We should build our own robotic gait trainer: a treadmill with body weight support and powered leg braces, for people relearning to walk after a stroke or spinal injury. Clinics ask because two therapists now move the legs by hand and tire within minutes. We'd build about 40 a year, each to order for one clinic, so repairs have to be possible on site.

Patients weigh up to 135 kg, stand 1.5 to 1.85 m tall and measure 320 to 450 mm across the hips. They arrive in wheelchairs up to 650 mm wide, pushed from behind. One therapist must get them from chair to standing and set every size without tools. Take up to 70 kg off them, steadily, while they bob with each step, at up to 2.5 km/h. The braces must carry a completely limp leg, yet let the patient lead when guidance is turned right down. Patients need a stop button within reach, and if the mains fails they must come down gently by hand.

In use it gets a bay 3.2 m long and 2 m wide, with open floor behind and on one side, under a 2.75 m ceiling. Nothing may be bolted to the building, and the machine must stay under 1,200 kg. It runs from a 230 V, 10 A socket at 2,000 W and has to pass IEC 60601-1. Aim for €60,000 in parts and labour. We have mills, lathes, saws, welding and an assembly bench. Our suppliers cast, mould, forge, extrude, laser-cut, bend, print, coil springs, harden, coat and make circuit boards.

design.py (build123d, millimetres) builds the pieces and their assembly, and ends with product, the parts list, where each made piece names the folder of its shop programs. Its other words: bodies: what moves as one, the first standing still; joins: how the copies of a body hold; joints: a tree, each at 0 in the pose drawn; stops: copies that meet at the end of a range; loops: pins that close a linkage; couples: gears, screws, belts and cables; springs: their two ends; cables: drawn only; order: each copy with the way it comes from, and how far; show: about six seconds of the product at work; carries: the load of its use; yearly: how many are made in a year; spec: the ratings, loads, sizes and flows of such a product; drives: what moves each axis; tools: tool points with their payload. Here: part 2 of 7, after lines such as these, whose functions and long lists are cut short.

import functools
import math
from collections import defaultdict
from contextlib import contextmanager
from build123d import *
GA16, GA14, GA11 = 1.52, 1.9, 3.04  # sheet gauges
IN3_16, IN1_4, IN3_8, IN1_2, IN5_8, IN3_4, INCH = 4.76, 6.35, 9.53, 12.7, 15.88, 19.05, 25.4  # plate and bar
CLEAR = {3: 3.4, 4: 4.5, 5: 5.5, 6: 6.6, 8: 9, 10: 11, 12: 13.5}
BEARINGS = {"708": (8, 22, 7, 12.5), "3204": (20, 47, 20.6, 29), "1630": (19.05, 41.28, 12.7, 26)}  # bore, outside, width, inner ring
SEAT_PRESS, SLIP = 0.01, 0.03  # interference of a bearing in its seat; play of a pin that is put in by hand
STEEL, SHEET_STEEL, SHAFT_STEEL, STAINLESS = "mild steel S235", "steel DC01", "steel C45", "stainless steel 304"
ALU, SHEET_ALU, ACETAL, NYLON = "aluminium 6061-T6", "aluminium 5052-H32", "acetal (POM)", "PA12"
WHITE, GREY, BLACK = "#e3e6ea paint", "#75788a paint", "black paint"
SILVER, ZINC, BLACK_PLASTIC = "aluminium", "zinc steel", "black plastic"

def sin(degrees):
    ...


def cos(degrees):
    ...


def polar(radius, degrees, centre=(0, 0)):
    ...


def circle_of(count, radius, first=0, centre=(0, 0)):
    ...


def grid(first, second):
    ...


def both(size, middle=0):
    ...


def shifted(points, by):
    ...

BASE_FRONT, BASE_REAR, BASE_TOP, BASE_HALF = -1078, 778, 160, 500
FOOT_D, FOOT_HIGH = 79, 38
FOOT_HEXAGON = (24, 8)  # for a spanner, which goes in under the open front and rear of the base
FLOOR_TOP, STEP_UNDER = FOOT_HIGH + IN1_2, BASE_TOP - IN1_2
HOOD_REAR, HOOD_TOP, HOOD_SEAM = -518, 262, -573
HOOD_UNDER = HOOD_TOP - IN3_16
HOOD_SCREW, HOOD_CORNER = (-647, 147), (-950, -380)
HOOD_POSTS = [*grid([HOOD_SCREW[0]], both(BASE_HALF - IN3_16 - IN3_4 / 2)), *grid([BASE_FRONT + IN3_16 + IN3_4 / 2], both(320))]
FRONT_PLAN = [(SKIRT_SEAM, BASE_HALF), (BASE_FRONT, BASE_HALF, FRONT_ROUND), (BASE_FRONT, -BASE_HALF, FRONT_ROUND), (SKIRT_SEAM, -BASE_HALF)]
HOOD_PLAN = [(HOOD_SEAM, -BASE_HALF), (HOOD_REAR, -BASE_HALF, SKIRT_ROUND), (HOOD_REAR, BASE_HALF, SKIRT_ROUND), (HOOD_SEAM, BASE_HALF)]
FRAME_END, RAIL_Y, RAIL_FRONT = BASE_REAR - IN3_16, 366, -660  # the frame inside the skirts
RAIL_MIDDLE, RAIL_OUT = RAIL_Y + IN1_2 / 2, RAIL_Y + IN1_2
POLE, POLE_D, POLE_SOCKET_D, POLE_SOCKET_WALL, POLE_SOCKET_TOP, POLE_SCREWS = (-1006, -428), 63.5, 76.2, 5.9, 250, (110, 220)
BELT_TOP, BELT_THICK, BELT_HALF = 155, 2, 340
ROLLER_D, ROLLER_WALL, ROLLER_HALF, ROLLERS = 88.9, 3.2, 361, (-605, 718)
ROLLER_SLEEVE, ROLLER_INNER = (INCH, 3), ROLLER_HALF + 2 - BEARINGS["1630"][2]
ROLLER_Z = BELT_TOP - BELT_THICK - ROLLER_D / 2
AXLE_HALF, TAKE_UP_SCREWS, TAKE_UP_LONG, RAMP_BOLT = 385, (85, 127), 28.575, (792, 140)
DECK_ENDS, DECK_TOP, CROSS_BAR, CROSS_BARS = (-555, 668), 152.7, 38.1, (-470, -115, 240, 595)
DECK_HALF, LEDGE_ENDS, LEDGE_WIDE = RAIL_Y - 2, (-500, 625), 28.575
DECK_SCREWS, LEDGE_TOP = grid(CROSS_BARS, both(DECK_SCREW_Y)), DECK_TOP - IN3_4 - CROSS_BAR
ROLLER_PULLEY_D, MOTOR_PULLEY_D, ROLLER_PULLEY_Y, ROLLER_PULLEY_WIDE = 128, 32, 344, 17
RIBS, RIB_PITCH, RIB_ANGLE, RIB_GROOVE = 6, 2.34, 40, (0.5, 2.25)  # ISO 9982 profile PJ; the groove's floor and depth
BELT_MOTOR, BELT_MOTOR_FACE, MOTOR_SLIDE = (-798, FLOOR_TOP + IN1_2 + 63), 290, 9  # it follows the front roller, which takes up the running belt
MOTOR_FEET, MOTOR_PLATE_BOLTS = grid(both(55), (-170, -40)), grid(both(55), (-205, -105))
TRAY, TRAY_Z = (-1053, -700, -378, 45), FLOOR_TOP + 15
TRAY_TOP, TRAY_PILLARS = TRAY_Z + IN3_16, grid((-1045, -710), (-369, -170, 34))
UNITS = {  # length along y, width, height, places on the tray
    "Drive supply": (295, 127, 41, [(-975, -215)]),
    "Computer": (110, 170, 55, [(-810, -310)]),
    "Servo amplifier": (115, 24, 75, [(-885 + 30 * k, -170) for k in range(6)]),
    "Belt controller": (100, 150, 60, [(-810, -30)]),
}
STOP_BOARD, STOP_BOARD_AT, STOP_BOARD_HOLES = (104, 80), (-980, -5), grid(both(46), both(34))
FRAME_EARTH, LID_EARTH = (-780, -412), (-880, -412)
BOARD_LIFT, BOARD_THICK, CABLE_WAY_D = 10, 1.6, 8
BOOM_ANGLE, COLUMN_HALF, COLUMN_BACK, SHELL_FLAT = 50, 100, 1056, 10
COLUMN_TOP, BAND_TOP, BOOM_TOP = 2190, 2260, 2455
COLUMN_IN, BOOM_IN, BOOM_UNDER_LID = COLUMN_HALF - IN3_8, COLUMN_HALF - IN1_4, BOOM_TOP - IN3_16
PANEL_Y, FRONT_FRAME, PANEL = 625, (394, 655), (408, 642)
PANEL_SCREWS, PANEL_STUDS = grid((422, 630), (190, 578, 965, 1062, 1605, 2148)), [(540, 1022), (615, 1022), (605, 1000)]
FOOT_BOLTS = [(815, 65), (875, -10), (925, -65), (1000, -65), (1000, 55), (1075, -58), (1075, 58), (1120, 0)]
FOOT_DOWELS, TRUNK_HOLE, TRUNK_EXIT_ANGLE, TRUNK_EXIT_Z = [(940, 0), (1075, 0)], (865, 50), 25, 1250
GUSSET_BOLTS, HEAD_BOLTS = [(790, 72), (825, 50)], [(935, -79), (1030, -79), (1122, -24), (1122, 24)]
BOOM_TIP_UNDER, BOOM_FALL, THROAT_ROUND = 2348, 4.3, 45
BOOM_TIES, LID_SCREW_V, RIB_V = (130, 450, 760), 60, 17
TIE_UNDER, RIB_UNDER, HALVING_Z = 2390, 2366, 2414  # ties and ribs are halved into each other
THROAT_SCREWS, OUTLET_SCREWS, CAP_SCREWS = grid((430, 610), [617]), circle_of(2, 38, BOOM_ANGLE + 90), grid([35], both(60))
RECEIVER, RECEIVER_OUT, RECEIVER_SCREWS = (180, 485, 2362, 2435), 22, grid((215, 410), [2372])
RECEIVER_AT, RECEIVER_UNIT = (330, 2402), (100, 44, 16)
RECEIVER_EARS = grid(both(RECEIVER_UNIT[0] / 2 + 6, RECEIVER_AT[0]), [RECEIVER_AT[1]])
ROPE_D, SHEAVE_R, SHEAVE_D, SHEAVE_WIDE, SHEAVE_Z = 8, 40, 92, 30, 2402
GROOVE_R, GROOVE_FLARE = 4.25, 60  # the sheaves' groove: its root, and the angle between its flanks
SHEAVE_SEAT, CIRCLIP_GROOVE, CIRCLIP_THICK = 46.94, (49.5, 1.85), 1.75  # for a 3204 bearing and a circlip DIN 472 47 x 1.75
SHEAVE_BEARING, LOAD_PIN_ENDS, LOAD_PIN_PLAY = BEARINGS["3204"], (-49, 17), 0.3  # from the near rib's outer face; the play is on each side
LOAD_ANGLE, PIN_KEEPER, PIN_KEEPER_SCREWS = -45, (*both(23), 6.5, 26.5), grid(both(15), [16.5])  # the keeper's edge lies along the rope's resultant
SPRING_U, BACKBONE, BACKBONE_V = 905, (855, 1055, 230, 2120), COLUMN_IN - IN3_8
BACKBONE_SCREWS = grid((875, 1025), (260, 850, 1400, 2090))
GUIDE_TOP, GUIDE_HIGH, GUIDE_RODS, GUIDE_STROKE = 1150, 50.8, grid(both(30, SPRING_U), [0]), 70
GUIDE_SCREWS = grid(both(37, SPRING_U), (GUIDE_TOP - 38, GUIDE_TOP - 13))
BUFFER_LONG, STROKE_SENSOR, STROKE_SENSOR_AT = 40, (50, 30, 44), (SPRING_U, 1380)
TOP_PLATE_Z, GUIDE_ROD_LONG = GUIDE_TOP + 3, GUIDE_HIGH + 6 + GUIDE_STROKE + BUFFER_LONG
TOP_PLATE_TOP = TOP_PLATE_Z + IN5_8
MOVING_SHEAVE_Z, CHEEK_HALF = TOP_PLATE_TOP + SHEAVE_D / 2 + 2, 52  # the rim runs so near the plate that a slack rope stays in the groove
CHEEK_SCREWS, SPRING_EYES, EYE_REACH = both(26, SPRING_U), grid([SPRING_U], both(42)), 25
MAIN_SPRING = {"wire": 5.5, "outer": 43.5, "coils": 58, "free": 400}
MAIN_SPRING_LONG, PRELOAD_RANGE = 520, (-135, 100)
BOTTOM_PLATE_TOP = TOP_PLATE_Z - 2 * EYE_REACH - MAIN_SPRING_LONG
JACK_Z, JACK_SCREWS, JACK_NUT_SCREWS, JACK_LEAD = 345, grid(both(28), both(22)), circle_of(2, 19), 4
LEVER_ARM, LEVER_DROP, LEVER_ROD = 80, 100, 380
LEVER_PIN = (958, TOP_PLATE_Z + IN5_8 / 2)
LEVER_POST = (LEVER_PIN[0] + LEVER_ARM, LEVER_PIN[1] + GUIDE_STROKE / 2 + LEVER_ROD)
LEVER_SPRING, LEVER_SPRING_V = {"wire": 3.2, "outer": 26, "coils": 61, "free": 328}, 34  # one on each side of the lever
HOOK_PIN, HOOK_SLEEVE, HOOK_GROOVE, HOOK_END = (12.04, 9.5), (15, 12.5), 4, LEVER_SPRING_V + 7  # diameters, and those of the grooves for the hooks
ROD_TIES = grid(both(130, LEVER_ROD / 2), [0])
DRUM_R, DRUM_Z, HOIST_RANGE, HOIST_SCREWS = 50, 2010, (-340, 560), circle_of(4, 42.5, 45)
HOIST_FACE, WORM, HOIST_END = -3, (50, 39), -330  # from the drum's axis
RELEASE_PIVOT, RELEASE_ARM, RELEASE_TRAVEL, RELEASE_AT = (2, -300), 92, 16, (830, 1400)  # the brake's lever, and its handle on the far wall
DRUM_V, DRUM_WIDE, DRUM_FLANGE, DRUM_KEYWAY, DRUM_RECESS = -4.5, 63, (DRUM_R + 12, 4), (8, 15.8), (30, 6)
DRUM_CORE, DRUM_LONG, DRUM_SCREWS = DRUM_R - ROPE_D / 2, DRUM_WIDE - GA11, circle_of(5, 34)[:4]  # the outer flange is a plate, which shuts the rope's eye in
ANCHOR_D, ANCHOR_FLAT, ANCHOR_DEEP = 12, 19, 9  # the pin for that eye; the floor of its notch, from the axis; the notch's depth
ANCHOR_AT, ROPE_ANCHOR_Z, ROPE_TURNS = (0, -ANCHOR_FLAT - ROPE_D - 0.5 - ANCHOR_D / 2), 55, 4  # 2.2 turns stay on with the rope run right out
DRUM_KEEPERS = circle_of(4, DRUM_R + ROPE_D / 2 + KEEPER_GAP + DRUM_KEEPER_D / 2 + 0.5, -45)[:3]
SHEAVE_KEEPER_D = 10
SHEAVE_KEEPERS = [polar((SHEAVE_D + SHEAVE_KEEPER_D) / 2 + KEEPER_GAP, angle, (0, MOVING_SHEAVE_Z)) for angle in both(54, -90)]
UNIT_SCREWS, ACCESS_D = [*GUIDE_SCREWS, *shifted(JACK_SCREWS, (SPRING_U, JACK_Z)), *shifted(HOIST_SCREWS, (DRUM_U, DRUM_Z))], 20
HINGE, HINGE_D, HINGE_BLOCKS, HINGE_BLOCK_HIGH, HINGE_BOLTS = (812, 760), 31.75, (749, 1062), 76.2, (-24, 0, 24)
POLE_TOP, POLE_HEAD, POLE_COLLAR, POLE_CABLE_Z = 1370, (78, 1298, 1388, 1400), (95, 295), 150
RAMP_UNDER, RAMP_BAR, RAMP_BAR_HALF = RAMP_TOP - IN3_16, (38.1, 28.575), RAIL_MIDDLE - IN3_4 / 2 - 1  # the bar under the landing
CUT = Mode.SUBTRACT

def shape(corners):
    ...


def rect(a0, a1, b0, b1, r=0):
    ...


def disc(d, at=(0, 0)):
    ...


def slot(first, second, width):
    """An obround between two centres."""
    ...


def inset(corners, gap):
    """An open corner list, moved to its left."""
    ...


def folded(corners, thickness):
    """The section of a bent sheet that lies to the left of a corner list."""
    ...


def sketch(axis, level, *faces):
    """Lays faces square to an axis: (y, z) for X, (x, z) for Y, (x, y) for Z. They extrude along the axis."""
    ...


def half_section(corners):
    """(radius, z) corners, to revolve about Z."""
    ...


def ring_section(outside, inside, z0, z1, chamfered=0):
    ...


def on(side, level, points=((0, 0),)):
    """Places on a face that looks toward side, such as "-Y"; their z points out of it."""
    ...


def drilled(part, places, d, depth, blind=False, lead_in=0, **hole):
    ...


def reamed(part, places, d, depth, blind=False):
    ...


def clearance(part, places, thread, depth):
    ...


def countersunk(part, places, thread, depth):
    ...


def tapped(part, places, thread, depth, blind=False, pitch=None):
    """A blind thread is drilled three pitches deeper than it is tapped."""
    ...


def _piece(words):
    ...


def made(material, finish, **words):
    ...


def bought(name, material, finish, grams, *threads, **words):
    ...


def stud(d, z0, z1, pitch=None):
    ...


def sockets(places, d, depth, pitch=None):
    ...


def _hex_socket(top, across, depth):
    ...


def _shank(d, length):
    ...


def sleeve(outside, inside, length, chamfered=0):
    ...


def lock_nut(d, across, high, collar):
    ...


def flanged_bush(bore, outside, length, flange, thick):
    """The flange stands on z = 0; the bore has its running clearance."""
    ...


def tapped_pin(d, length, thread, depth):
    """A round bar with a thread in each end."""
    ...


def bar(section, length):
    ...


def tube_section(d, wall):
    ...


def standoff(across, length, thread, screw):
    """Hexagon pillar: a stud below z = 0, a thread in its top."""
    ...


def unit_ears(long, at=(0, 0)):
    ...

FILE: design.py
@made(STEEL, WHITE)
def make_front_skirt():
    with BuildPart() as part:
        extrude(sketch("Z", FOOT_HIGH, folded(FRONT_PLAN, IN3_16)), HOOD_UNDER - FOOT_HIGH)
        extrude(sketch("X", BASE_FRONT, *(slot((y, 100), (y, 200), 8) for y in range(-240, 241, 30))), IN3_16, mode=CUT)  # vents
    return part.part


@made(STEEL, WHITE)
def make_hood_back():
    with BuildPart() as part:
        extrude(sketch("Z", BASE_TOP, folded(HOOD_PLAN, IN3_16)), HOOD_UNDER - BASE_TOP)
    return part.part


@made(STEEL, WHITE)
def make_hood_post():
    with BuildPart() as part:
        extrude(sketch("Z", FLOOR_TOP, rect(*both(IN3_4 / 2), *both(IN3_4 / 2))), HOOD_UNDER - FLOOR_TOP)
        tapped(part, on("+Z", HOOD_UNDER), 5, 12, blind=True)
        tapped(part, on("+Y", IN3_4 / 2, [(0, HOOD_SCREW[1])]), 8, IN3_4)
    return part.part


@made(SHEET_ALU, WHITE)
def make_hood_lid():
    """It lifts off beside the pole."""
    x, y = (size + 1 for size in HOOD_CORNER)
    with BuildPart() as part:
        extrude(sketch("Z", HOOD_UNDER, shape([FRONT_PLAN[1], (BASE_FRONT, y, 1), (x, y, 11), (x, -BASE_HALF, 1), *HOOD_PLAN[1:3]])), IN3_16)
        countersunk(part, on("+Z", HOOD_TOP, HOOD_POSTS), 5, IN3_16)
        countersunk(part, on("+Z", HOOD_TOP, [LID_EARTH]), 4, IN3_16)
    return part.part


@made(STEEL, WHITE)
def make_hood_corner():
    x, y = HOOD_CORNER
    with BuildPart() as part:
        extrude(sketch("Z", HOOD_UNDER, shape([(BASE_FRONT, y), FRONT_PLAN[2], (x, -BASE_HALF), (x, y, 10)])), IN3_16)
        drilled(part, on("+Z", HOOD_TOP, [POLE]), POLE_D + 2, IN3_16)
    return part.part


@made(STEEL, WHITE)
def make_pole_socket():
    with BuildPart() as part:
        extrude(sketch("Z", FLOOR_TOP, tube_section(POLE_SOCKET_D, POLE_SOCKET_WALL)), POLE_SOCKET_TOP - FLOOR_TOP)
        tapped(part, on("+X", POLE_SOCKET_D / 2, grid([0], POLE_SCREWS)), 6, 7)
        drilled(part, on("+X", POLE_SOCKET_D / 2, [(0, POLE_CABLE_Z)]), 16, 8)
    return part.part


@bought("levelling foot 79 x 38, M12 x 25, with hexagon 24 above its pad, hexagon socket and locking patch, 10 kN", "steel", "#d5d8dd plastic", 400, stud(12, FOOT_HIGH, FOOT_HIGH + 25))
def make_levelling_foot():
    across, high = FOOT_HEXAGON
    pad = FOOT_HIGH - high
    with BuildPart() as part:
        revolve(half_section([(0, 0), (FOOT_D / 2, 0, 2), (FOOT_D / 2, pad, 2), (6, pad), (6, FOOT_HIGH + 25, -1), (0, FOOT_HIGH + 25)]))
        extrude(sketch("Z", pad, shape(circle_of(6, across / 2 / cos(30)))), high)
        _hex_socket(FOOT_HIGH + 25, 6, 6)
    return part.part


# ======== Treadmill
def belt_loop(first, second, first_d, second_d, thick, y, wide):
    """A belt round two wheels at (x, z)."""
    span = math.dist(first, second)
    heading, wrap = math.degrees(math.atan2(second[1] - first[1], second[0] - first[0])), math.degrees(math.acos((first_d - second_d) / 2 / span))

    def loop(more):
        a, b = ([polar(d / 2 + more, heading + turn, at) for turn in turns] for at, d, turns in ((first, first_d, (wrap, 180, -wrap)), (second, second_d, (-wrap, 0, wrap))))
        return Wire([Edge.make_three_point_arc(*a), Edge.make_line(a[2], b[0]), Edge.make_three_point_arc(*b), Edge.make_line(b[2], a[0])])

    with BuildPart() as part:
        extrude(sketch("Y", y, Face(loop(thick), [loop(0)])), wide)
    return part.part


@bought("treadmill belt, PVC on polyester, endless, 680 x 2915", "rubber", "#3a3b3c rubber", 4800, flexible=True)
def make_running_belt():
    """As fitted, it is stretched by 0.35 %."""
    return belt_loop((ROLLERS[0], ROLLER_Z), (ROLLERS[1], ROLLER_Z), ROLLER_D, ROLLER_D, BELT_THICK, -BELT_HALF, 2 * BELT_HALF)


@bought("ribbed drive belt 6 PJ 650, polyester cord, 70 N a rib", "rubber", "black rubber", 35, flexible=True)
def make_drive_belt():
    wide = RIBS * RIB_PITCH
    return belt_loop((ROLLERS[0], ROLLER_Z), BELT_MOTOR, ROLLER_PULLEY_D, MOTOR_PULLEY_D, 2, ROLLER_PULLEY_Y + (ROLLER_PULLEY_WIDE - wide) / 2, wide)


@made("phenolic laminate", "#2c2c2c plastic")
def make_deck():
    with BuildPart() as part:
        extrude(sketch("Z", DECK_TOP - IN3_4, rect(*DECK_ENDS, *both(DECK_HALF), 6)), IN3_4)
        extrude(sketch("Z", DECK_TOP - IN3_4, rect(DECK_ENDS[0] - 20, DECK_ENDS[0] + 30, ROLLER_PULLEY_Y - 4, RAIL_Y + 20, 6)), IN3_4, mode=CUT)
        countersunk(part, on("+Z", DECK_TOP, DECK_SCREWS), 6, IN3_4)
    return part.part


@made(STEEL, ZINC)
def make_roller_tube():
    return bar(tube_section(ROLLER_D, ROLLER_WALL), 2 * ROLLER_HALF)


@made(STEEL, ZINC)
def make_roller_hub():
    _, outside, wide, _ = BEARINGS["1630"]
    spigot, seat = ROLLER_D / 2 - ROLLER_WALL - 0.25, (outside - SEAT_PRESS) / 2
    with BuildPart() as part:
        revolve(half_section([(17, -16), (spigot, -16, -1), (spigot, 0), (ROLLER_D / 2 - 2, 0), (ROLLER_D / 2 - 2, 2), (seat, 2, -0.5), (seat, 2 - wide), (17, 2 - wide)]))
    return part.part


@made(STEEL, ZINC)
def make_roller_sleeve():
    """Stands between the bearings' inner rings."""
    return bar(tube_section(*ROLLER_SLEEVE), 2 * ROLLER_INNER)


@made(ACETAL, "white plastic")
def make_roller_spacer():
    """Faced to suit the welded frame."""
    return sleeve(25, 19.2, RAIL_Y - ROLLER_HALF - 2.1)


@made("hardened shaft steel", "steel")
def make_roller_axle():
    with BuildPart() as part:
        extrude(sketch("Y", -AXLE_HALF, disc(IN3_4)), 2 * AXLE_HALF)
        tapped(part, on("+X", IN3_4 / 2, grid(both(RAIL_MIDDLE), [0])), 8, IN3_4)
    return part.part


@made(STEEL, ZINC)
def make_take_up_block():
    """Bears the bolt that draws a roller's axle; the ramp lies on the rear ones, and is bolted to them."""
    with BuildPart() as part:
        extrude(sketch("Z", 72, rect(0, TAKE_UP_LONG, *both(IN3_4 / 2))), RAMP_UNDER - 72)
        clearance(part, on("+X", TAKE_UP_LONG, grid([0], TAKE_UP_SCREWS)), 6, TAKE_UP_LONG)
        clearance(part, on("+X", TAKE_UP_LONG, [(0, ROLLER_Z)]), 8, TAKE_UP_LONG)
        tapped(part, on("+Y", IN3_4 / 2, [(RAMP_BOLT[0] - FRAME_END, RAMP_BOLT[1])]), 8, IN3_4)
    return part.part


def pulley_screws(radius):
    groove = [(0, (ROLLER_PULLEY_WIDE + RIB_PITCH) / 2)]
    return on("+X", radius, groove) + on("+Y", radius, groove)


def rib_grooves(d, end):
    """The half sections of the grooves in a pulley of diameter d, whose outer face is at z = end."""
    floor, deep = RIB_GROOVE
    mouth = floor / 2 + deep * math.tan(math.radians(RIB_ANGLE / 2))
    middles = [end - ROLLER_PULLEY_WIDE / 2 + RIB_PITCH * (k - (RIBS - 1) / 2) for k in range(RIBS)]
    return [half_section([(d / 2, z - mouth), (d / 2, z + mouth), (d / 2 - deep, z + floor / 2), (d / 2 - deep, z - floor / 2)])[0] for z in middles]


@made(ALU, SILVER)
def make_roller_pulley():
    with BuildPart() as part:
        revolve(ring_section(ROLLER_PULLEY_D, ROLLER_D + 0.2, 0, ROLLER_PULLEY_WIDE, 0.5))
        revolve(rib_grooves(ROLLER_PULLEY_D, ROLLER_PULLEY_WIDE), mode=CUT)
        tapped(part, pulley_screws(ROLLER_PULLEY_D / 2), 6, (ROLLER_PULLEY_D - ROLLER_D) / 2)
    return part.part


@made(STEEL, "blackened steel")
def make_flywheel():
    end = ROLLER_PULLEY_Y + ROLLER_PULLEY_WIDE - BELT_MOTOR_FACE
    with BuildPart() as part:
        revolve(half_section([(8.5, 6, -0.5), (69, 6, -1), (69, 36, -1), (24, 36, 1), (24, 54, -1), (MOTOR_PULLEY_D / 2, 54, 1), (MOTOR_PULLEY_D / 2, end, -0.5), (8.5, end, -0.5)]))
        revolve(rib_grooves(MOTOR_PULLEY_D, end), mode=CUT)
        tapped(part, on("+X", 24, [(0, 45)]), 8, 17)
    return part.part


@made(STEEL, ZINC)
def make_motor_plate():
    with BuildPart() as part:
        extrude(sketch("Z", 0, rect(-80, 80, -222, -20, 8)), IN1_2)
        extrude(sketch("Z", 0, *(slot((x - MOTOR_SLIDE, y), (x + MOTOR_SLIDE, y), 9) for x, y in MOTOR_PLATE_BOLTS)), IN1_2, mode=CUT)
        tapped(part, on("+Z", IN1_2, MOTOR_FEET), 8, IN1_2)
    return part.part


BELT_MOTOR_NAME = "DC treadmill motor 180 V 1100 W, 3.6 N m, foot mounted, with tachometer"


@bought(BELT_MOTOR_NAME, "steel", "#4a4d52 paint", 12000)
def make_belt_motor():
    with BuildPart() as part:
        revolve(half_section([(0, -240), (28, -240), (28, -212), (46, -212), (46, -4), (40, 0), (8.6, 0), (8.6, -60), (0, -60)]))
        extrude(sketch("Y", -63, *(rect(-68, 68, y - 14, y + 14, 4) for _, y in MOTOR_FEET[:2])), 6)
        extrude(sketch("Y", -57, *(rect(-30, 30, y - 14, y + 14) for _, y in MOTOR_FEET[:2])), 24)
        clearance(part, on("+Y", -57, MOTOR_FEET), 8, 6)
    return part.part


@bought(BELT_MOTOR_NAME, "steel", "steel", 230)
def make_belt_motor_shaft():
    with BuildPart() as part:
        revolve(ring_section(17, 0, -59.9, 70, 0.5))
    return part.part


# ======== Electrics under the hood
@made(STEEL, ZINC)
def make_tray():
    """Its brass pillars bond it to the earthed frame."""
    with BuildPart() as part:
        extrude(sketch("Z", TRAY_Z, rect(*TRAY, 6)), IN3_16)
        clearance(part, on("+Z", TRAY_TOP, TRAY_PILLARS), 5, IN3_16)
        tapped(part, on("+Z", TRAY_TOP, [ear for long, _, _, places in UNITS.values() for at in places for ear in unit_ears(long, at)]), 4, IN3_16)
        tapped(part, on("+Z", TRAY_TOP, shifted(STOP_BOARD_HOLES, STOP_BOARD_AT)), 3, IN3_16)
    return part.part


def cased_unit(long, wide, high, fins=0):
    """A case with two mounting ears and a row of terminals on top."""
    with BuildPart() as part:
        extrude(sketch("Z", 0, rect(*both(wide / 2), *both(long / 2), 2)), high - 8)
        extrude(sketch("Z", 0, rect(-10, 10, *both(long / 2 + 11), 3)), 2)
        extrude(sketch("Z", high - 8, rect(*both(wide / 2 - 3), long / 2 - 14, long / 2 - 2)), 8)
        if fins:
            extrude(sketch("Z", high - 8, *(rect(*both(1, (k + 0.5) * wide / fins - wide / 2), -long / 2 + 3, long / 2 - 20) for k in range(fins))), 8)
        clearance(part, on("+Z", 2, unit_ears(long)), 4, 2)
    return part.part


@bought("enclosed power supply 230 V to 60 V 1200 W, 20 A, 30 A peak, medical grade, with fan, fuse and braking chopper", "aluminium", SILVER, 1950)
def make_drive_supply():
    return cased_unit(*UNITS["Drive supply"][:3])


@bought("fanless real-time computer 24 V 30 W with CAN, RS-485, Ethernet and HDMI", "aluminium", "#303236 paint", 1400)
def make_computer():
    return cased_unit(*UNITS["Computer"][:3], fins=14)


@bought("four-quadrant servo amplifier 60 V, 7.5 A, 15 A peak, with brake output and inputs for encoder and limit switches", "aluminium", "#303236 paint", 210)
def make_servo_amplifier():
    return cased_unit(*UNITS["Servo amplifier"][:3])


@bought("treadmill motor controller 230 V to 180 V 8 A, fused, with current limit, on a heat sink", "aluminium", SILVER, 900)
def make_belt_controller():
    return cased_unit(*UNITS["Belt controller"][:3], fins=12)


@bought("safety contactor, 3 poles 32 A, coil 24 V 3 W", "PA6", "#c9c9c4 plastic", 380)
def make_contactor():
    return cased_unit(60, 45, 85)


@bought("terminal block, 16 poles 20 A, with strain relief", "PA6", "#8d9096 plastic", 220)
def make_terminal_block():
    return cased_unit(60, 110, 40)


@bought("toroidal medical isolation transformer 230 V 2000 VA with inrush limiter and thermal fuse", "steel", BLACK_PLASTIC, 13000)
def make_transformer():
    with BuildPart() as part:
        revolve(half_section([(4.5, 0), (88, 0, 12), (88, 90, 12), (4.5, 90)]))
    return part.part


@bought("hexagon standoff M5 x 15, male and female", "brass", "brass", 7, stud(5, 0, -8), *sockets(on("+Z", 15), 5, 10))
def make_tray_pillar():
    return standoff(8, TRAY_Z - FLOOR_TOP, 5, 8)


@bought("hexagon standoff M3 x 10, male and female", "brass", "brass", 2, stud(3, 0, -6), *sockets(on("+Z", 10), 3, 7))
def make_board_pillar():
    return standoff(5.5, BOARD_LIFT, 3, 6)


def bare_board(size, holes, cable_ways=()):
    with BuildPart() as part:
        extrude(sketch("Z", 0, rect(*both(size[0] / 2), *both(size[1] / 2))), BOARD_THICK)
        drilled(part, on("+Z", BOARD_THICK, holes), 3.2, BOARD_THICK)
        for at in cable_ways:
            drilled(part, on("+Z", BOARD_THICK, [at]), CABLE_WAY_D, BOARD_THICK)
    return part.part


@made("FR4", "green plastic")
def make_stop_board():
    return bare_board(STOP_BOARD, STOP_BOARD_HOLES)


# ======== Column
def from_column(u, v):
    return u * cos(BOOM_ANGLE) - v * sin(BOOM_ANGLE), u * sin(BOOM_ANGLE) + v * cos(BOOM_ANGLE)


def at_y(y, v):
    """The (u, v) corner where the line at v meets a plane of constant y."""
    return (y - v * cos(BOOM_ANGLE)) / sin(BOOM_ANGLE), v


def round_back(half):
    return [(COLUMN_BACK + half, -half, half), (COLUMN_BACK + half, half, half)]


def boom_underside(y):
    return BOOM_TIP_UNDER - y * sin(BOOM_FALL) / cos(BOOM_FALL)


COLUMN_FRAME = Rot(0, 0, BOOM_ANGLE)
BOOM_FLOOR_FRAME = Pos(0, 0, BOOM_TIP_UNDER) * Rot(-BOOM_FALL, 0, 0)
BACK_PLAN = [(COLUMN_BACK - SHELL_FLAT, -COLUMN_HALF), *round_back(COLUMN_HALF), (COLUMN_BACK - SHELL_FLAT, COLUMN_HALF)]
NOSE_PLAN = [(SHELL_FLAT, COLUMN_HALF), (-COLUMN_HALF, COLUMN_HALF, COLUMN_HALF), (-COLUMN_HALF, -COLUMN_HALF, COLUMN_HALF), (SHELL_FLAT, -COLUMN_HALF)]
BACK_CENTRE, FRAME_BACK_Y = from_column(COLUMN_BACK, 0), PANEL_Y + IN3_8
INSIDE_PLAN = [at_y(FRAME_BACK_Y, COLUMN_IN), at_y(FRAME_BACK_Y, -COLUMN_IN), *round_back(COLUMN_IN)]


def on_back(angle, heights):
    """Places on the column's round back, at an angle in plan from x, in the column's frame."""
    return [Pos(COLUMN_BACK, 0) * Rot(0, 0, angle - BOOM_ANGLE) * place for place in on("+X", COLUMN_HALF, grid([0], heights))]


@made(STEEL, WHITE)
def make_column_back():
    with BuildPart() as part:
        extrude(sketch("Z", BASE_TOP, folded(BACK_PLAN, IN3_8)), COLUMN_TOP - BASE_TOP)
        tapped(part, on_back(0, [z + up for z in HINGE_BLOCKS for up in HINGE_BOLTS]), 10, IN3_8 + 1)
        drilled(part, on_back(TRUNK_EXIT_ANGLE, [TRUNK_EXIT_Z]), 24, IN3_8 + 2)
    return part.part


@made(STEEL, WHITE)
def make_near_wall():
    front = FRONT_FRAME[1] * cos(BOOM_ANGLE) + FRAME_BACK_Y * sin(BOOM_ANGLE)
    with BuildPart() as part:
        extrude(sketch("Y", -COLUMN_HALF, rect(front, COLUMN_BACK - SHELL_FLAT, BASE_TOP, COLUMN_TOP)), IN3_8)
    return part.part


@made(STEEL, WHITE)
def make_far_wall():
    with BuildPart() as part:
        extrude(sketch("Y", COLUMN_IN, rect(INSIDE_PLAN[0][0], COLUMN_BACK - SHELL_FLAT, BASE_TOP, COLUMN_TOP)), IN3_8)
        countersunk(part, on("+Y", COLUMN_HALF, BACKBONE_SCREWS), 8, IN3_8)
        drilled(part, on("+Y", COLUMN_HALF, UNIT_SCREWS), ACCESS_D, IN3_8)  # hoist, jack and guide are unscrewed through these, and leave by the windows
        tapped(part, on("+Y", COLUMN_HALF, [RELEASE_AT]), 12, IN3_8)
    return part.part


@bought("push-in rubber blanking plug for a 20 mm hole, 7 long", "rubber", "#e3e6ea rubber", 2)
def make_access_plug():
    tight = ACCESS_D / 2 + 0.15
    with BuildPart() as part:
        revolve(half_section([(0, 0), (tight - 2, 0), (tight - 2, -7), (tight, -7, -0.8), (tight, 0), (tight + 2, 0), (tight + 2, 1.5, 1), (0, 1.5)]))
    return part.part


@made(STEEL, WHITE)
def make_front_frame():
    with BuildPart() as part:
        extrude(sketch("Y", PANEL_Y, rect(*FRONT_FRAME, BASE_TOP, COLUMN_TOP)), IN3_8)
        extrude(sketch("Y", PANEL_Y, rect(436, 616, 215, 985, 20), rect(436, 616, 1045, 2125, 20)), IN3_8, mode=CUT)
        tapped(part, on("-Y", PANEL_Y, PANEL_SCREWS + PANEL_STUDS), 5, IN3_8)
    return part.part


@made(SHEET_STEEL, WHITE)
def make_service_panel():
    with BuildPart() as part:
        extrude(sketch("Y", PANEL_Y - GA14, rect(*PANEL, BASE_TOP + 4, COLUMN_TOP - 3, 3)), GA14)
        clearance(part, on("-Y", PANEL_Y - GA14, PANEL_SCREWS + PANEL_STUDS), 5, GA14)
    return part.part


@made(STEEL, WHITE)
def make_foot_flange():
    with BuildPart() as part:
        extrude(sketch("Z", BASE_TOP, shape(INSIDE_PLAN)), IN3_4)
        drilled(part, on("+Z", BASE_TOP + IN3_4, [TRUNK_HOLE]), 50, IN3_4)
        clearance(part, on("+Z", BASE_TOP + IN3_4, FOOT_BOLTS), 10, IN3_4)
        drilled(part, on("-Z", BASE_TOP, FOOT_DOWELS), 12.2, IN3_4, lead_in=1)
    return part.part


@made(STEEL, WHITE)
def make_head_flange():
    """It leaves room for the weight support to be lowered past it."""
    with BuildPart() as part:
        extrude(sketch("Z", COLUMN_TOP - IN3_4, shape(INSIDE_PLAN)), IN3_4)
        extrude(sketch("Z", COLUMN_TOP - IN3_4, shape([(700, -110), (910, -110), (910, -68), (1070, -68, 20), (1100, -40, 20), (1100, 50, 10), (1075, 110), (700, 110)])), IN3_4, mode=CUT)
        tapped(part, on("+Z", COLUMN_TOP, HEAD_BOLTS), 10, IN3_4)
    return part.part


@made(STEEL, WHITE)
def make_head_gusset():
    with BuildPart() as part:
        extrude(sketch("Z", COLUMN_TOP - IN3_4, shape([INSIDE_PLAN[0], at_y(FRAME_BACK_Y, 12), (845, 30), (845, COLUMN_IN)])), IN3_4)
        tapped(part, on("+Z", COLUMN_TOP, GUSSET_BOLTS), 10, IN3_4)
    return part.part


@made(ALU, GREY)
def make_extension_band():
    with BuildPart() as part:
        extrude(sketch("Z", COLUMN_TOP, shape([(*at_y(PANEL_Y, COLUMN_HALF), 1), (*at_y(PANEL_Y, -COLUMN_HALF), 3), *round_back(COLUMN_HALF)])), BAND_TOP - COLUMN_TOP)
        extrude(sketch("Z", COLUMN_TOP, shape([(848, 70, 15), (848, -12, 15), (900, -60, 15), (1095, -60, 30), (1095, 70, 30)])), BAND_TOP - COLUMN_TOP, mode=CUT)
        clearance(part, on("+Z", BAND_TOP, HEAD_BOLTS + GUSSET_BOLTS), 10, BAND_TOP - COLUMN_TOP)
    return part.part


# ======== Boom
@made(STEEL, WHITE)
def make_boom_flange():
    with BuildPart() as part:
        extrude(sketch("Z", BAND_TOP, shape([at_y(PANEL_Y + 6, BOOM_IN), at_y(PANEL_Y + 6, -BOOM_IN), *round_back(BOOM_IN)])), IN3_4)
        extrude(sketch("Z", BAND_TOP, slot((SPRING_U - SHEAVE_R + 3, 10), (1000, 10), 50)), IN3_4, mode=CUT)
        clearance(part, on("+Z", BAND_TOP + IN3_4, HEAD_BOLTS + GUSSET_BOLTS), 10, IN3_4)
    return part.part


def boom_side(sign):
    v = sign * (COLUMN_HALF - IN1_4 / 2)
    corner, end = at_y(PANEL_Y, -COLUMN_HALF if sign < 0 else BOOM_IN)[0], COLUMN_BACK - SHELL_FLAT
    with BuildPart() as part:
        edge = [(SHELL_FLAT, boom_underside(from_column(SHELL_FLAT, v)[1])), (corner, boom_underside(PANEL_Y), THROAT_ROUND - 3), (corner, BAND_TOP)]
        extrude(sketch("Y", v - IN1_4 / 2, shape([*edge, (end, BAND_TOP), (end, BOOM_UNDER_LID), (SHELL_FLAT, BOOM_UNDER_LID)])), IN1_4)
        if sign < 0:
            clearance(part, on("+Y", -BOOM_IN, RECEIVER_SCREWS), 4, IN1_4)
            drilled(part, on("+Y", -BOOM_IN, [RECEIVER_AT]), 16, IN1_4)
            tapped(part, on("-Y", -COLUMN_HALF, RECEIVER_EARS), 4, IN1_4)
    return part.part


@made(STEEL, WHITE)
def make_near_boom_side():
    return boom_side(-1)


@made(STEEL, WHITE)
def make_far_boom_side():
    return boom_side(1)


@made(STEEL, WHITE)
def make_boom_tail():
    return boom_shell(BACK_PLAN)


def boom_shell(plan):
    with BuildPart() as part:
        extrude(sketch("Z", BAND_TOP, folded(plan, IN1_4)), BOOM_UNDER_LID - BAND_TOP)
        if plan is NOSE_PLAN:
            split(bisect_by=Plane(COLUMN_FRAME.inverse() * BOOM_FLOOR_FRAME))
    return part.part


@made(STEEL, WHITE)
def make_boom_nose():
    return boom_shell(NOSE_PLAN)


@made(STEEL, WHITE)
def make_boom_floor():
    """Drawn flat; it lies on the boom's slope."""
    half, turn = BOOM_IN - 0.06, heading((0, 0), (cos(BOOM_ANGLE), sin(BOOM_ANGLE) / cos(BOOM_FALL)))
    plan = [(-half, half, half), (-half, -half, half), at_y(PANEL_Y + 4, -half), at_y(PANEL_Y + 4, half)]
    with BuildPart() as part:
        extrude(sketch("Z", 0, Pos(0, -IN1_4 * sin(BOOM_FALL) / 2) * Rot(0, 0, turn) * shape(plan)), IN1_4)
        drilled(part, on("+Z", IN1_4), 30, IN1_4)
        clearance(part, on("+Z", IN1_4, THROAT_SCREWS + OUTLET_SCREWS), 4, IN1_4)
    return part.part

@made(NYLON, WHITE)
def make_throat():
    """The fairing between the boom's underside and the column's face."""
    back, top = PANEL_Y + 5.5, lambda y: (y, boom_underside(y) - 0.02)
    with BuildPart() as part:
        extrude(sketch("X", 300, shape([top(574), (574, top(574)[1] - 1.2), (PANEL_Y, top(PANEL_Y)[1] - 1.2, THROAT_ROUND - 3), (PANEL_Y, BAND_TOP + 0.3), (back, BAND_TOP + 0.3), top(back)])), 400)
        extrude(sketch("Z", BAND_TOP, COLUMN_FRAME * rect(600, 1000, *both(BOOM_IN - 0.4))), 60, mode=Mode.INTERSECT)
        drilled(part, [BOOM_FLOOR_FRAME * place for place in on("+Z", 0, THROAT_SCREWS)], 5, 9, blind=True)
    return part.part


@made(ACETAL, BLACK_PLASTIC)
def make_rope_outlet():
    with BuildPart() as part:
        revolve(half_section([(6, 0), (50, 0), (50, -10, 3), (6, -10, 3)]))
        tapped(part, on("+Z", 0, OUTLET_SCREWS), 4, 10)
    return part.part


@made(STEEL, WHITE)
def make_boom_tie():
    with BuildPart() as part:
        extrude(sketch("X", -IN1_2 / 2, rect(*both(BOOM_IN), TIE_UNDER, BOOM_UNDER_LID)), IN1_2)
        extrude(sketch("X", -IN1_2 / 2, *(rect(*both(IN1_4 / 2 + 0.15, v), TIE_UNDER - 1, HALVING_Z) for v in both(RIB_V + IN1_4 / 2))), IN1_2, mode=CUT)
        extrude(sketch("X", -IN1_2 / 2, slot((0, SHEAVE_Z + SHEAVE_R - 2), (0, BOOM_TOP + 10), 18)), IN1_2, mode=CUT)
        tapped(part, on("+Z", BOOM_UNDER_LID, grid([0], both(LID_SCREW_V))), 5, 12, blind=True)
    return part.part


BOOM_SHEAVES = [(SHEAVE_R, SHEAVE_Z), (SPRING_U - 2 * SHEAVE_R, SHEAVE_Z)]


def load_pin_frame(v):
    """On a rib's near face; x points the way that the rope pulls the tip sheave."""
    return on("-Y", v, BOOM_SHEAVES[:1])[0] * Rot(0, 0, LOAD_ANGLE)


@made(STEEL, WHITE)
def make_boom_rib():
    top = BOOM_UNDER_LID - 16
    with BuildPart() as part:
        extrude(sketch("Y", -IN1_4 / 2, rect(BOOM_SHEAVES[0][0] - 28, BOOM_SHEAVES[1][0] + 28, RIB_UNDER, top, 12)), IN1_4)
        extrude(sketch("Y", -IN1_4 / 2, *(rect(*both(IN1_2 / 2 + 0.1, u), HALVING_Z, top + 1) for u in BOOM_TIES)), IN1_4, mode=CUT)
        drilled(part, on("+Y", IN1_4 / 2, BOOM_SHEAVES[1:]), 12.2, IN1_4)
        reamed(part, on("-Y", -IN1_4 / 2, BOOM_SHEAVES[:1]), SHEAVE_BEARING[0], IN1_4)  # in line, after welding
        tapped(part, [load_pin_frame(-IN1_4 / 2) * Pos(*at) for at in PIN_KEEPER_SCREWS], 6, IN1_4)
    return part.part


@made(SHEET_ALU, WHITE)
def make_boom_lid():
    with BuildPart() as part:
        extrude(sketch("Z", BOOM_UNDER_LID, slot((0, 0), (COLUMN_BACK, 0), 2 * COLUMN_HALF)), IN3_16)
        extrude(sketch("Z", BOOM_UNDER_LID, slot((0, 0), (70, 0), 80)), IN3_16, mode=CUT)
        countersunk(part, on("+Z", BOOM_TOP, grid(BOOM_TIES, both(LID_SCREW_V))), 5, IN3_16)
        tapped(part, on("+Z", BOOM_TOP, CAP_SCREWS), 4, IN3_16)
    return part.part


@made(SHEET_ALU, GREY)
def make_boom_cap():
    with BuildPart() as part:
        extrude(sketch("Z", BOOM_TOP, slot((0, 0), (70, 0), 160)), IN3_16)
        countersunk(part, on("+Z", BOOM_TOP + IN3_16, CAP_SCREWS), 4, IN3_16)
    return part.part


@made(NYLON, "#f4f5f7 paint")
def make_receiver_housing():
    """Covers the remote control's receiver on the boom's side."""
    u0, u1, z0, z1 = RECEIVER
    plan = [(u0, -COLUMN_HALF), (u0, -COLUMN_HALF - RECEIVER_OUT, 6), (u1, -COLUMN_HALF - RECEIVER_OUT, 18), (u1, -COLUMN_HALF)]
    with BuildPart() as part:
        extrude(sketch("Z", z0, shape(plan)), z1 - z0)
        extrude(sketch("Z", z0 + 3, shape(inset(plan, 3))), z1 - z0 - 6, mode=CUT)
        extrude(sketch("Y", -COLUMN_HALF, *(rect(*both(6, u), z0 + 1, z + 6) for u, z in RECEIVER_SCREWS)), 2 - RECEIVER_OUT)
        drilled(part, on("+Y", -COLUMN_HALF, RECEIVER_SCREWS), 5, 10, blind=True)
    return part.part


@bought("radio receiver for the remote control, 24 V 1 W, with CAN", "ABS", "#303236 plastic", 70)
def make_receiver():
    return cased_unit(*RECEIVER_UNIT)


@made(ACETAL, "white plastic")
def make_sheave():
    half, seat, wide = SHEAVE_WIDE / 2, SHEAVE_SEAT, SHEAVE_BEARING[2]
    apex = SHEAVE_R - ROPE_D / 2 + GROOVE_R - GROOVE_R / sin(GROOVE_FLARE / 2)
    mouth = (SHEAVE_D / 2 - apex) * math.tan(math.radians(GROOVE_FLARE / 2))
    rim = [(SHEAVE_D / 2, -half, -0.5), (SHEAVE_D / 2, -mouth), (apex, 0, GROOVE_R), (SHEAVE_D / 2, mouth), (SHEAVE_D / 2, half, -0.5)]
    with BuildPart() as part:
        revolve(half_section([(20.5, -half), *rim, (seat / 2, half, -0.5), (seat / 2, -wide / 2), (20.5, -wide / 2)]))
        revolve(ring_section(CIRCLIP_GROOVE[0], 0, wide / 2, wide / 2 + CIRCLIP_GROOVE[1]), mode=CUT)
    return part.part


@bought("bore circlip DIN 472 47 x 1.75, groove 49.5 x 1.85", "spring steel", "blackened steel", 6.1, flexible=True)
def make_circlip():
    lugs = grid(both(7.5), [-19])
    with BuildPart() as part:
        extrude(sketch("Z", 0, disc(CIRCLIP_GROOVE[0])), CIRCLIP_THICK)
        extrude(sketch("Z", 0, disc(42.5, (0, -0.9))), CIRCLIP_THICK, mode=CUT)
        extrude(sketch("Z", 0, *(disc(6.4, at) for at in lugs)), CIRCLIP_THICK)
        extrude(sketch("Z", 0, rect(*both(4.6), -26, 0), *(disc(2.5, at) for at in lugs)), CIRCLIP_THICK, mode=CUT)
    return part.part


@made(ALU, SILVER)
def make_sheave_spacer():
    """Two of them carry the bearing's inner ring, and clamp it."""
    bore, _, wide, _ = SHEAVE_BEARING
    spigot, end, top = (bore - SLIP) / 2, 0.5 - wide / 2, RIB_V - wide / 2
    with BuildPart() as part:
        revolve(half_section([(6.1, end), (spigot, end, -0.5), (spigot, 0), (13, 0), (13, top, -0.5), (6.1, top)]))
    return part.part


@bought("load pin 20 x 66, 10 kN, with keeper slot along its measuring axis and built-in amplifier, 24 V, CAN", "stainless steel", "stainless steel", 140)
def make_load_pin():
    """Nothing clamps it: the sheave's whole load goes through it in shear, from the bearing to the two ribs."""
    with BuildPart() as part:
        revolve(ring_section(SHEAVE_BEARING[0] - SLIP, 0, *LOAD_PIN_ENDS, 1))
        extrude(sketch("Z", -0.1, rect(*PIN_KEEPER[:2], PIN_KEEPER[2] - 0.1, PIN_KEEPER[3])), IN3_16 + 0.3, mode=CUT)
    return part.part


@made(STEEL, ZINC)
def make_pin_keeper():
    """An axle holder after DIN 15058: it keeps the load pin in, and clocks it."""
    with BuildPart() as part:
        extrude(sketch("Z", 0, rect(*PIN_KEEPER, 2)), IN3_16)
        clearance(part, on("+Z", IN3_16, PIN_KEEPER_SCREWS), 6, IN3_16)
    return part.part


@made(ACETAL, "white plastic")
def make_pin_spacer():
    """Two of them keep the bearing in the middle between the ribs, with end play."""
    bore, _, wide, _ = SHEAVE_BEARING
    return sleeve(27, bore + 0.2, RIB_V - wide / 2 - LOAD_PIN_PLAY, 0.3)


@_piece({"bought": "ISO7040 M12"})
def make_axle_nut():
    return lock_nut(12, 18, 10.8, 3.6)


# ======== Weight support: hoist, sprung pulley, knee lever and set-point drive on one backbone
@made(STEEL, GREY)
def make_backbone():
    travel = [(SPRING_U, BOTTOM_PLATE_TOP + PRELOAD_RANGE[0] - IN5_8), (SPRING_U, BOTTOM_PLATE_TOP + PRELOAD_RANGE[1])]
    with BuildPart() as part:
        extrude(sketch("Y", BACKBONE_V, rect(*BACKBONE, 6)), IN3_8)
        extrude(sketch("Y", BACKBONE_V, rect(*both(15.2, SPRING_U), travel[0][1], travel[1][1])), IN3_8, mode=CUT)
        tapped(part, on("+Y", COLUMN_IN, BACKBONE_SCREWS), 8, IN3_8)
        countersunk(part, on("+Y", COLUMN_IN, [*UNIT_SCREWS, LEVER_POST]), 8, IN3_8)
        tapped(part, on("+Y", COLUMN_IN, unit_ears(STROKE_SENSOR[0], STROKE_SENSOR_AT)), 4, IN3_8)
    return part.part


@bought("laser distance sensor, 50 to 250 mm, 24 V 1 W, CAN", "zinc", "#303236 paint", 90)
def make_stroke_sensor():
    """It looks down on the top plate, so that the hoist can keep the pulley in the middle of its stroke."""
    return cased_unit(*STROKE_SENSOR)


@made(ALU, SILVER)
def make_guide_block():
    with BuildPart() as part:
        extrude(sketch("Z", GUIDE_TOP - GUIDE_HIGH, rect(*both(47, SPRING_U), -17, BACKBONE_V, 4)), GUIDE_HIGH)
        extrude(sketch("Z", GUIDE_TOP - GUIDE_HIGH, disc(52, SPRING_EYES[1])), GUIDE_HIGH, mode=CUT)
        reamed(part, on("+Z", GUIDE_TOP, GUIDE_RODS), 22, GUIDE_HIGH)
        tapped(part, on("+Y", BACKBONE_V, GUIDE_SCREWS), 8, 18, blind=True)
    return part.part


@bought("sintered flanged bush 16 x 22 x 16", "sintered bronze", "bronze", 28)
def make_bush_16():
    return flanged_bush(16, 22, 16, 28, 3)


@made(STAINLESS, "stainless steel")
def make_spring_guide_rod():
    return tapped_pin(16, GUIDE_ROD_LONG, 8, 16)


@made(STEEL, ZINC)
def make_top_plate():
    tail, u = LEVER_PIN[0] + 11, SPRING_U
    plan = [(u - 42, 24, 5), (u - 42, -24, 5), (u - 14, -56, 8), (u + 14, -56, 8), (u + 42, -20, 5), (tail, -20, 3), (tail, 20, 3), (u + 42, 20, 5), (u + 14, 56, 8), (u - 14, 56, 8)]
    with BuildPart() as part:
        extrude(sketch("Z", TOP_PLATE_Z, shape(plan)), IN5_8)
        extrude(sketch("Z", TOP_PLATE_Z, rect(LEVER_PIN[0] - 15, tail + 5, -5.1, 6.1, 2)), IN5_8, mode=CUT)
        countersunk(part, on("+Z", TOP_PLATE_TOP, GUIDE_RODS), 8, IN5_8)
        countersunk(part, on("-Z", TOP_PLATE_Z, grid(CHEEK_SCREWS, both(RIB_V + IN3_8 / 2))), 5, IN5_8)
        tapped(part, on("-Z", TOP_PLATE_Z, SPRING_EYES), 8, IN5_8)
        reamed(part, on("+Y", 20, [LEVER_PIN]), 8, 40)
    return part.part


@made(STEEL, ZINC)
def make_stop_bar():
    with BuildPart() as part:
        extrude(sketch("Z", 0, slot(*GUIDE_RODS, 28)), IN3_8)
        clearance(part, on("-Z", 0, GUIDE_RODS), 8, IN3_8)
    return part.part


@bought("polyurethane buffer 28 x 16 x 40, 90 Shore A, 4 kN at 10 mm", "rubber", "#c9a55a rubber", 10)
def make_fall_buffer():
    return sleeve(28, 15.7, BUFFER_LONG, 2)


@made(STEEL, ZINC)
def make_sheave_cheek():
    """The two cheeks are alike, and one is turned round: each keeper's screw goes through one and into the other."""
    half = [(36, TOP_PLATE_TOP), (CHEEK_HALF, TOP_PLATE_TOP + 8, 6), (CHEEK_HALF, TOP_PLATE_TOP + 26, 10)]
    with BuildPart() as part:
        extrude(sketch("Y", -IN3_8 / 2, shape([*half, (0, MOVING_SHEAVE_Z + 60, 16), *((-u, *rest) for u, *rest in half[::-1])])), IN3_8)
        drilled(part, on("+Y", IN3_8 / 2, [(0, MOVING_SHEAVE_Z)]), 12.2, IN3_8)
        countersunk(part, on("+Y", IN3_8 / 2, SHEAVE_KEEPERS[:1]), 5, IN3_8)
        tapped(part, on("+Y", IN3_8 / 2, SHEAVE_KEEPERS[1:]), 5, IN3_8)
        tapped(part, on("-Z", TOP_PLATE_TOP, [(u - SPRING_U, 0) for u in CHEEK_SCREWS]), 5, 12, blind=True)
    return part.part


@made(ALU, SILVER)
def make_sheave_keeper():
    return sleeve(SHEAVE_KEEPER_D, CLEAR[5], 2 * RIB_V, 0.3)


@made(STEEL, ZINC)
def make_bottom_plate():
    """Its tongue runs in the backbone's slot."""
    u, under = SPRING_U, BOTTOM_PLATE_TOP - IN5_8
    with BuildPart() as part:
        extrude(sketch("Z", under, shape([(u - 30, -20, 8), (u - 14, -56, 8), (u + 14, -56, 8), (u + 30, -20, 8), (u + 30, 40, 8), (u + 15, 70, 8), (u + 15, COLUMN_IN - 1.5), (u - 15, COLUMN_IN - 1.5), (u - 15, 70, 8), (u - 30, 40, 8)])), IN5_8)
        drilled(part, on("+Z", BOTTOM_PLATE_TOP, [(u, 0)]), 26.5, IN5_8)
        tapped(part, on("+Z", BOTTOM_PLATE_TOP, SPRING_EYES), 8, IN5_8)
        tapped(part, on("+Z", BOTTOM_PLATE_TOP, shifted(JACK_NUT_SCREWS, (u, 0))), 5, IN5_8)
    return part.part


@bought("eye bolt DIN 580 M8", "steel", ZINC, 60, stud(8, 0, -13))
def make_eye_bolt():
    with BuildPart() as part:
        revolve(half_section([*_shank(8, 13), (4, 0), (10, 0), (9, 6), (0, 6)]))
        with Locations((0, 0, 18)):
            Torus(14, 4, rotation=(0, 90, 0))
    return part.part


def coil(sizes, length):
    """A tension spring: its coils are a plain tube, with a loop at each end in the XZ plane."""
    outer, wire = sizes["outer"], sizes["wire"]
    loop = (outer - wire) / 2
    with BuildPart() as part:
        revolve(ring_section(outer, outer - 2 * wire, 1.5 * loop, length - 1.5 * loop))
        with Locations((0, 0, loop), (0, 0, length - loop)):
            Torus(loop, wire / 2 - 0.1, rotation=(90, 0, 0))
        extrude(sketch("Z", 0, rect(*both(outer), *both(outer))), length, mode=Mode.INTERSECT)  # the length runs to the middle of the loops' wire
    return part.part


@made("spring steel", "blackened steel")
def make_main_spring():
    return coil(MAIN_SPRING, MAIN_SPRING_LONG)


def meeting(first, first_r, second, second_r):
    """Where two circles meet, to the right of the line from the first centre to the second."""
    span = math.dist(first, second)
    turn = math.degrees(math.acos((first_r**2 + span**2 - second_r**2) / (2 * first_r * span)))
    return polar(first_r, heading(first, second) - turn, first)


def heading(first, second):
    return math.degrees(math.atan2(second[1] - first[1], second[0] - first[0]))


def in_plane(at, degrees, y=0):
    """A frame at (x, z), turned from x toward z."""
    return Pos(at[0], y, at[1]) * Rot(0, -degrees, 0)


LEVER_PIVOT = meeting(LEVER_PIN, LEVER_ARM, LEVER_POST, LEVER_ROD)
LEVER_TILT = heading(LEVER_PIN, LEVER_PIVOT)
LEVER_TIP = polar(LEVER_DROP, LEVER_TILT - 90, LEVER_PIVOT)
LEVER_HOOKS = [polar(way * (seat + LEVER_SPRING["wire"]) / 2, heading(LEVER_TIP, LEVER_POST), at) for way, seat, at in ((-1, HOOK_PIN[1], LEVER_TIP), (1, HOOK_SLEEVE[1], LEVER_POST))]
LEVER_SPRING_LONG = round(math.dist(*LEVER_HOOKS), 1)


@made("spring steel", "blackened steel")
def make_lever_spring():
    return coil(LEVER_SPRING, LEVER_SPRING_LONG)


@made(STEEL, ZINC)
def make_knee_lever():
    with BuildPart() as part:
        plan = [(-LEVER_ARM - 10, 10, 9), (-LEVER_ARM - 10, -10, 9), (-14, -14, 10), (-12, -LEVER_DROP - 12, 11), (12, -LEVER_DROP - 12, 11), (14, 14, 14)]
        extrude(sketch("Y", -IN3_8 / 2, shape(plan)), IN3_8)
        reamed(part, on("+Y", IN3_8 / 2, [(-LEVER_ARM, 0), (0, 0)]), 10, IN3_8)
        reamed(part, on("+Y", IN3_8 / 2, [(0, -LEVER_DROP)]), 12, IN3_8)
    return part.part


@made(STEEL, ZINC)
def make_lever_rod():
    """The two rods lie head to tail. Each tie screw is sunk in one and ends in the other, so that the springs pass over flat faces."""
    ends = [(0, 0), (LEVER_ROD, 0)]
    with BuildPart() as part:
        extrude(sketch("Y", 0, slot(*ends, 28)), IN3_8)
        reamed(part, on("-Y", 0, ends), 12, IN3_8)
        countersunk(part, on("+Y", IN3_8, ROD_TIES[:1]), 6, IN3_8)
        tapped(part, on("+Y", IN3_8, ROD_TIES[1:]), 6, IN3_8)
    return part.part


ROD_V = IN3_8 / 2 + 1.2
POST_V = ROD_V + IN3_8 + 0.3


@made(ALU, SILVER)
def make_rod_spacer():
    return sleeve(18, 6.5, 2 * ROD_V, 0.3)


def hook_groove(sizes, v):
    """Corners of a half section, rising along z."""
    (d, seat), (low, high) = sizes, both(HOOK_GROOVE / 2, v)
    return [(d / 2, low), (seat / 2, low), (seat / 2, high), (d / 2, high)]


@made(SHAFT_STEEL, "steel")
def make_lever_post():
    """Both rods swing on its journal, between the two springs' hooks."""
    neck, end, foot = HOOK_SLEEVE[0] / 2, -HOOK_END, LEVER_SPRING_V + LEVER_SPRING["outer"] / 2 + 2
    with BuildPart() as part:
        revolve(half_section([(0, end), (4.99, end, -0.5), (4.99, POST_V), (neck, POST_V), *hook_groove(HOOK_SLEEVE, LEVER_SPRING_V), (neck, foot), (12.5, foot, -1), (12.5, BACKBONE_V, -0.5), (0, BACKBONE_V)]))
        tapped(part, on("+Z", BACKBONE_V), 8, 18, blind=True)
        tapped(part, on("-Z", end), 6, 13, blind=True)
    return part.part


@made(SHAFT_STEEL, "steel")
def make_hook_sleeve():
    """It ends short of the post, so that the washer clamps neither it nor the rods."""
    r, end = HOOK_SLEEVE[0] / 2, HOOK_END - 0.2
    with BuildPart() as part:
        revolve(half_section([(5.05, POST_V), (r, POST_V, -0.3), *hook_groove(HOOK_SLEEVE, LEVER_SPRING_V), (r, end, -0.3), (5.05, end)]))
    return part.part


@_piece({"bought": "ISO7089 M6"})
def make_post_washer():
    return sleeve(12, 6.4, 1.6)


@made(SHAFT_STEEL, "steel")
def make_hook_pin():
    r = HOOK_PIN[0] / 2
    with BuildPart() as part:
        revolve(half_section([(0, -HOOK_END), (r, -HOOK_END, -0.8), *(corner for v in both(LEVER_SPRING_V) for corner in hook_groove(HOOK_PIN, v)), (r, HOOK_END, -0.8), (0, HOOK_END)]))
    return part.part


@bought("flanged composite bush 10 x 12 x 9", "bronze", "bronze", 3)
def make_bush_10():
    return flanged_bush(10, 12, 9, 18, 1)


@bought("flanged composite bush 8 x 10 x 7.5", "bronze", "bronze", 2)
def make_bush_8():
    return flanged_bush(8, 10, 7.5, 15, 1)


JACK_NAME = "lead screw jack Tr16x4 with worm gear motor 60 V 60 W and absolute multi-turn encoder, 2.5 kN, self-locking"
JACK_TOP = BOTTOM_PLATE_TOP + PRELOAD_RANGE[1] + 15 - JACK_Z


@bought(JACK_NAME, "aluminium", "#5b6470 paint", 3200, *sockets(on("+Y", BACKBONE_V, JACK_SCREWS), 8, 16))
def make_jack_gearbox():
    with BuildPart() as part:
        extrude(sketch("Z", -35, rect(-40, 40, -30, BACKBONE_V, 8)), 70)
        extrude(sketch("X", 40, disc(58, (40, 0))), 130)
        drilled(part, on("+Z", 35), 16.1, 50)
        drilled(part, on("+Y", BACKBONE_V, JACK_SCREWS), 8, 16)
    return part.part


@bought(JACK_NAME, "steel", "steel", 600)
def make_jack_screw():
    with BuildPart() as part:
        revolve(ring_section(16, 0, -14.9, JACK_TOP, 1))
    return part.part


def lead_nut(screw, body, long, flange, holes, thread):
    with BuildPart() as part:
        revolve(half_section([(screw / 2 + 0.05, -long), (body / 2, -long, -0.5), (body / 2, 0), (flange / 2, 0), (flange / 2, 6), (screw / 2 + 0.05, 6)]))
        clearance(part, on("+Z", 6, holes), thread, 6)
    return part.part


@bought(JACK_NAME, "bronze", "bronze", 130)
def make_jack_nut():
    return lead_nut(16, 26, 24, 48, JACK_NUT_SCREWS, 5)


HOIST_NAME = ("hoist gear motor 60 V 250 W, helical and worm gearbox size 50, not self-locking, 10 rpm, 100 N m rated, 200 N m at 15 A, "
              "spring-applied brake with release lever, centrifugal lowering brake 15 rpm, absolute encoder and geared limit switch")


@bought(HOIST_NAME, "aluminium", "#5b6470 paint", 9800, *sockets(on("+Y", BACKBONE_V, HOIST_SCREWS), 8, 16), *sockets(on("-Y", HOIST_FACE, DRUM_KEEPERS), 6, 12))
def make_hoist_motor():
    """The brake is at its lower end, with a fork for the lever and an abutment for the lever's cable."""
    (u, v), (pivot_u, pivot_z) = WORM, RELEASE_PIVOT
    cable_u = pivot_u - RELEASE_ARM
    with BuildPart() as part:
        extrude(sketch("Y", HOIST_FACE, rect(-60, u + 34, -60, 60, 12)), BACKBONE_V - HOIST_FACE)
        extrude(sketch("Z", HOIST_END, disc(80, WORM)), -60 - HOIST_END)
        extrude(sketch("Z", HOIST_END, rect(cable_u - 9, u, *both(9, v), 4)), 4)
        extrude(sketch("Y", v - 9, rect(pivot_u - 8, u, *both(8, pivot_z), 6)), 18)
        extrude(sketch("Y", v - 3.1, rect(pivot_u - 9, pivot_u + 7, *both(9, pivot_z))), 6.2, mode=CUT)
        drilled(part, on("+Y", v + 9, [RELEASE_PIVOT]), 6.06, 18)
        drilled(part, on("-Z", HOIST_END, [(cable_u, v)]), 6, 4)
        drilled(part, on("-Y", HOIST_FACE), 25.1, 60)
        drilled(part, on("+Y", BACKBONE_V, HOIST_SCREWS), 8, 16)
        drilled(part, on("-Y", HOIST_FACE, DRUM_KEEPERS), 6, 12)
    return part.part


@bought(HOIST_NAME, "steel", ZINC, 60)
def make_brake_lever():
    """The brake's springs return it."""
    with BuildPart() as part:
        extrude(sketch("Y", -3, slot((-RELEASE_ARM, 0), (0, 0), 12)), 6)
        extrude(sketch("Y", -9, disc(6)), 18)
    return part.part


SHAFT_END = DRUM_WIDE - DRUM_RECESS[1] - 0.5


@bought(HOIST_NAME, "steel", "steel", 460, *sockets(on("+Z", SHAFT_END), 8, 20))
def make_hoist_shaft():
    with BuildPart() as part:
        revolve(ring_section(24.98, 0, DRUM_V - HOIST_FACE - 59.9, SHAFT_END, 0.5))
        revolve(ring_section(32, 0, -1.2, 0))
        extrude(sketch("X", 9, slot((0, 8), (0, 48), 7.96)), 6.5)  # key 8 x 7
        drilled(part, on("+Z", SHAFT_END), 8, 20)
    return part.part


EYE_ROOM = -ANCHOR_AT[1] - ANCHOR_FLAT
ANCHOR_NOTCH = shape([(-EYE_ROOM, -62), (-EYE_ROOM, -ANCHOR_FLAT, EYE_ROOM - 0.5), (DRUM_CORE + 0.5, -ANCHOR_FLAT, ANCHOR_FLAT), (DRUM_CORE + 0.5, 24), (62, 24), (62, -62)])
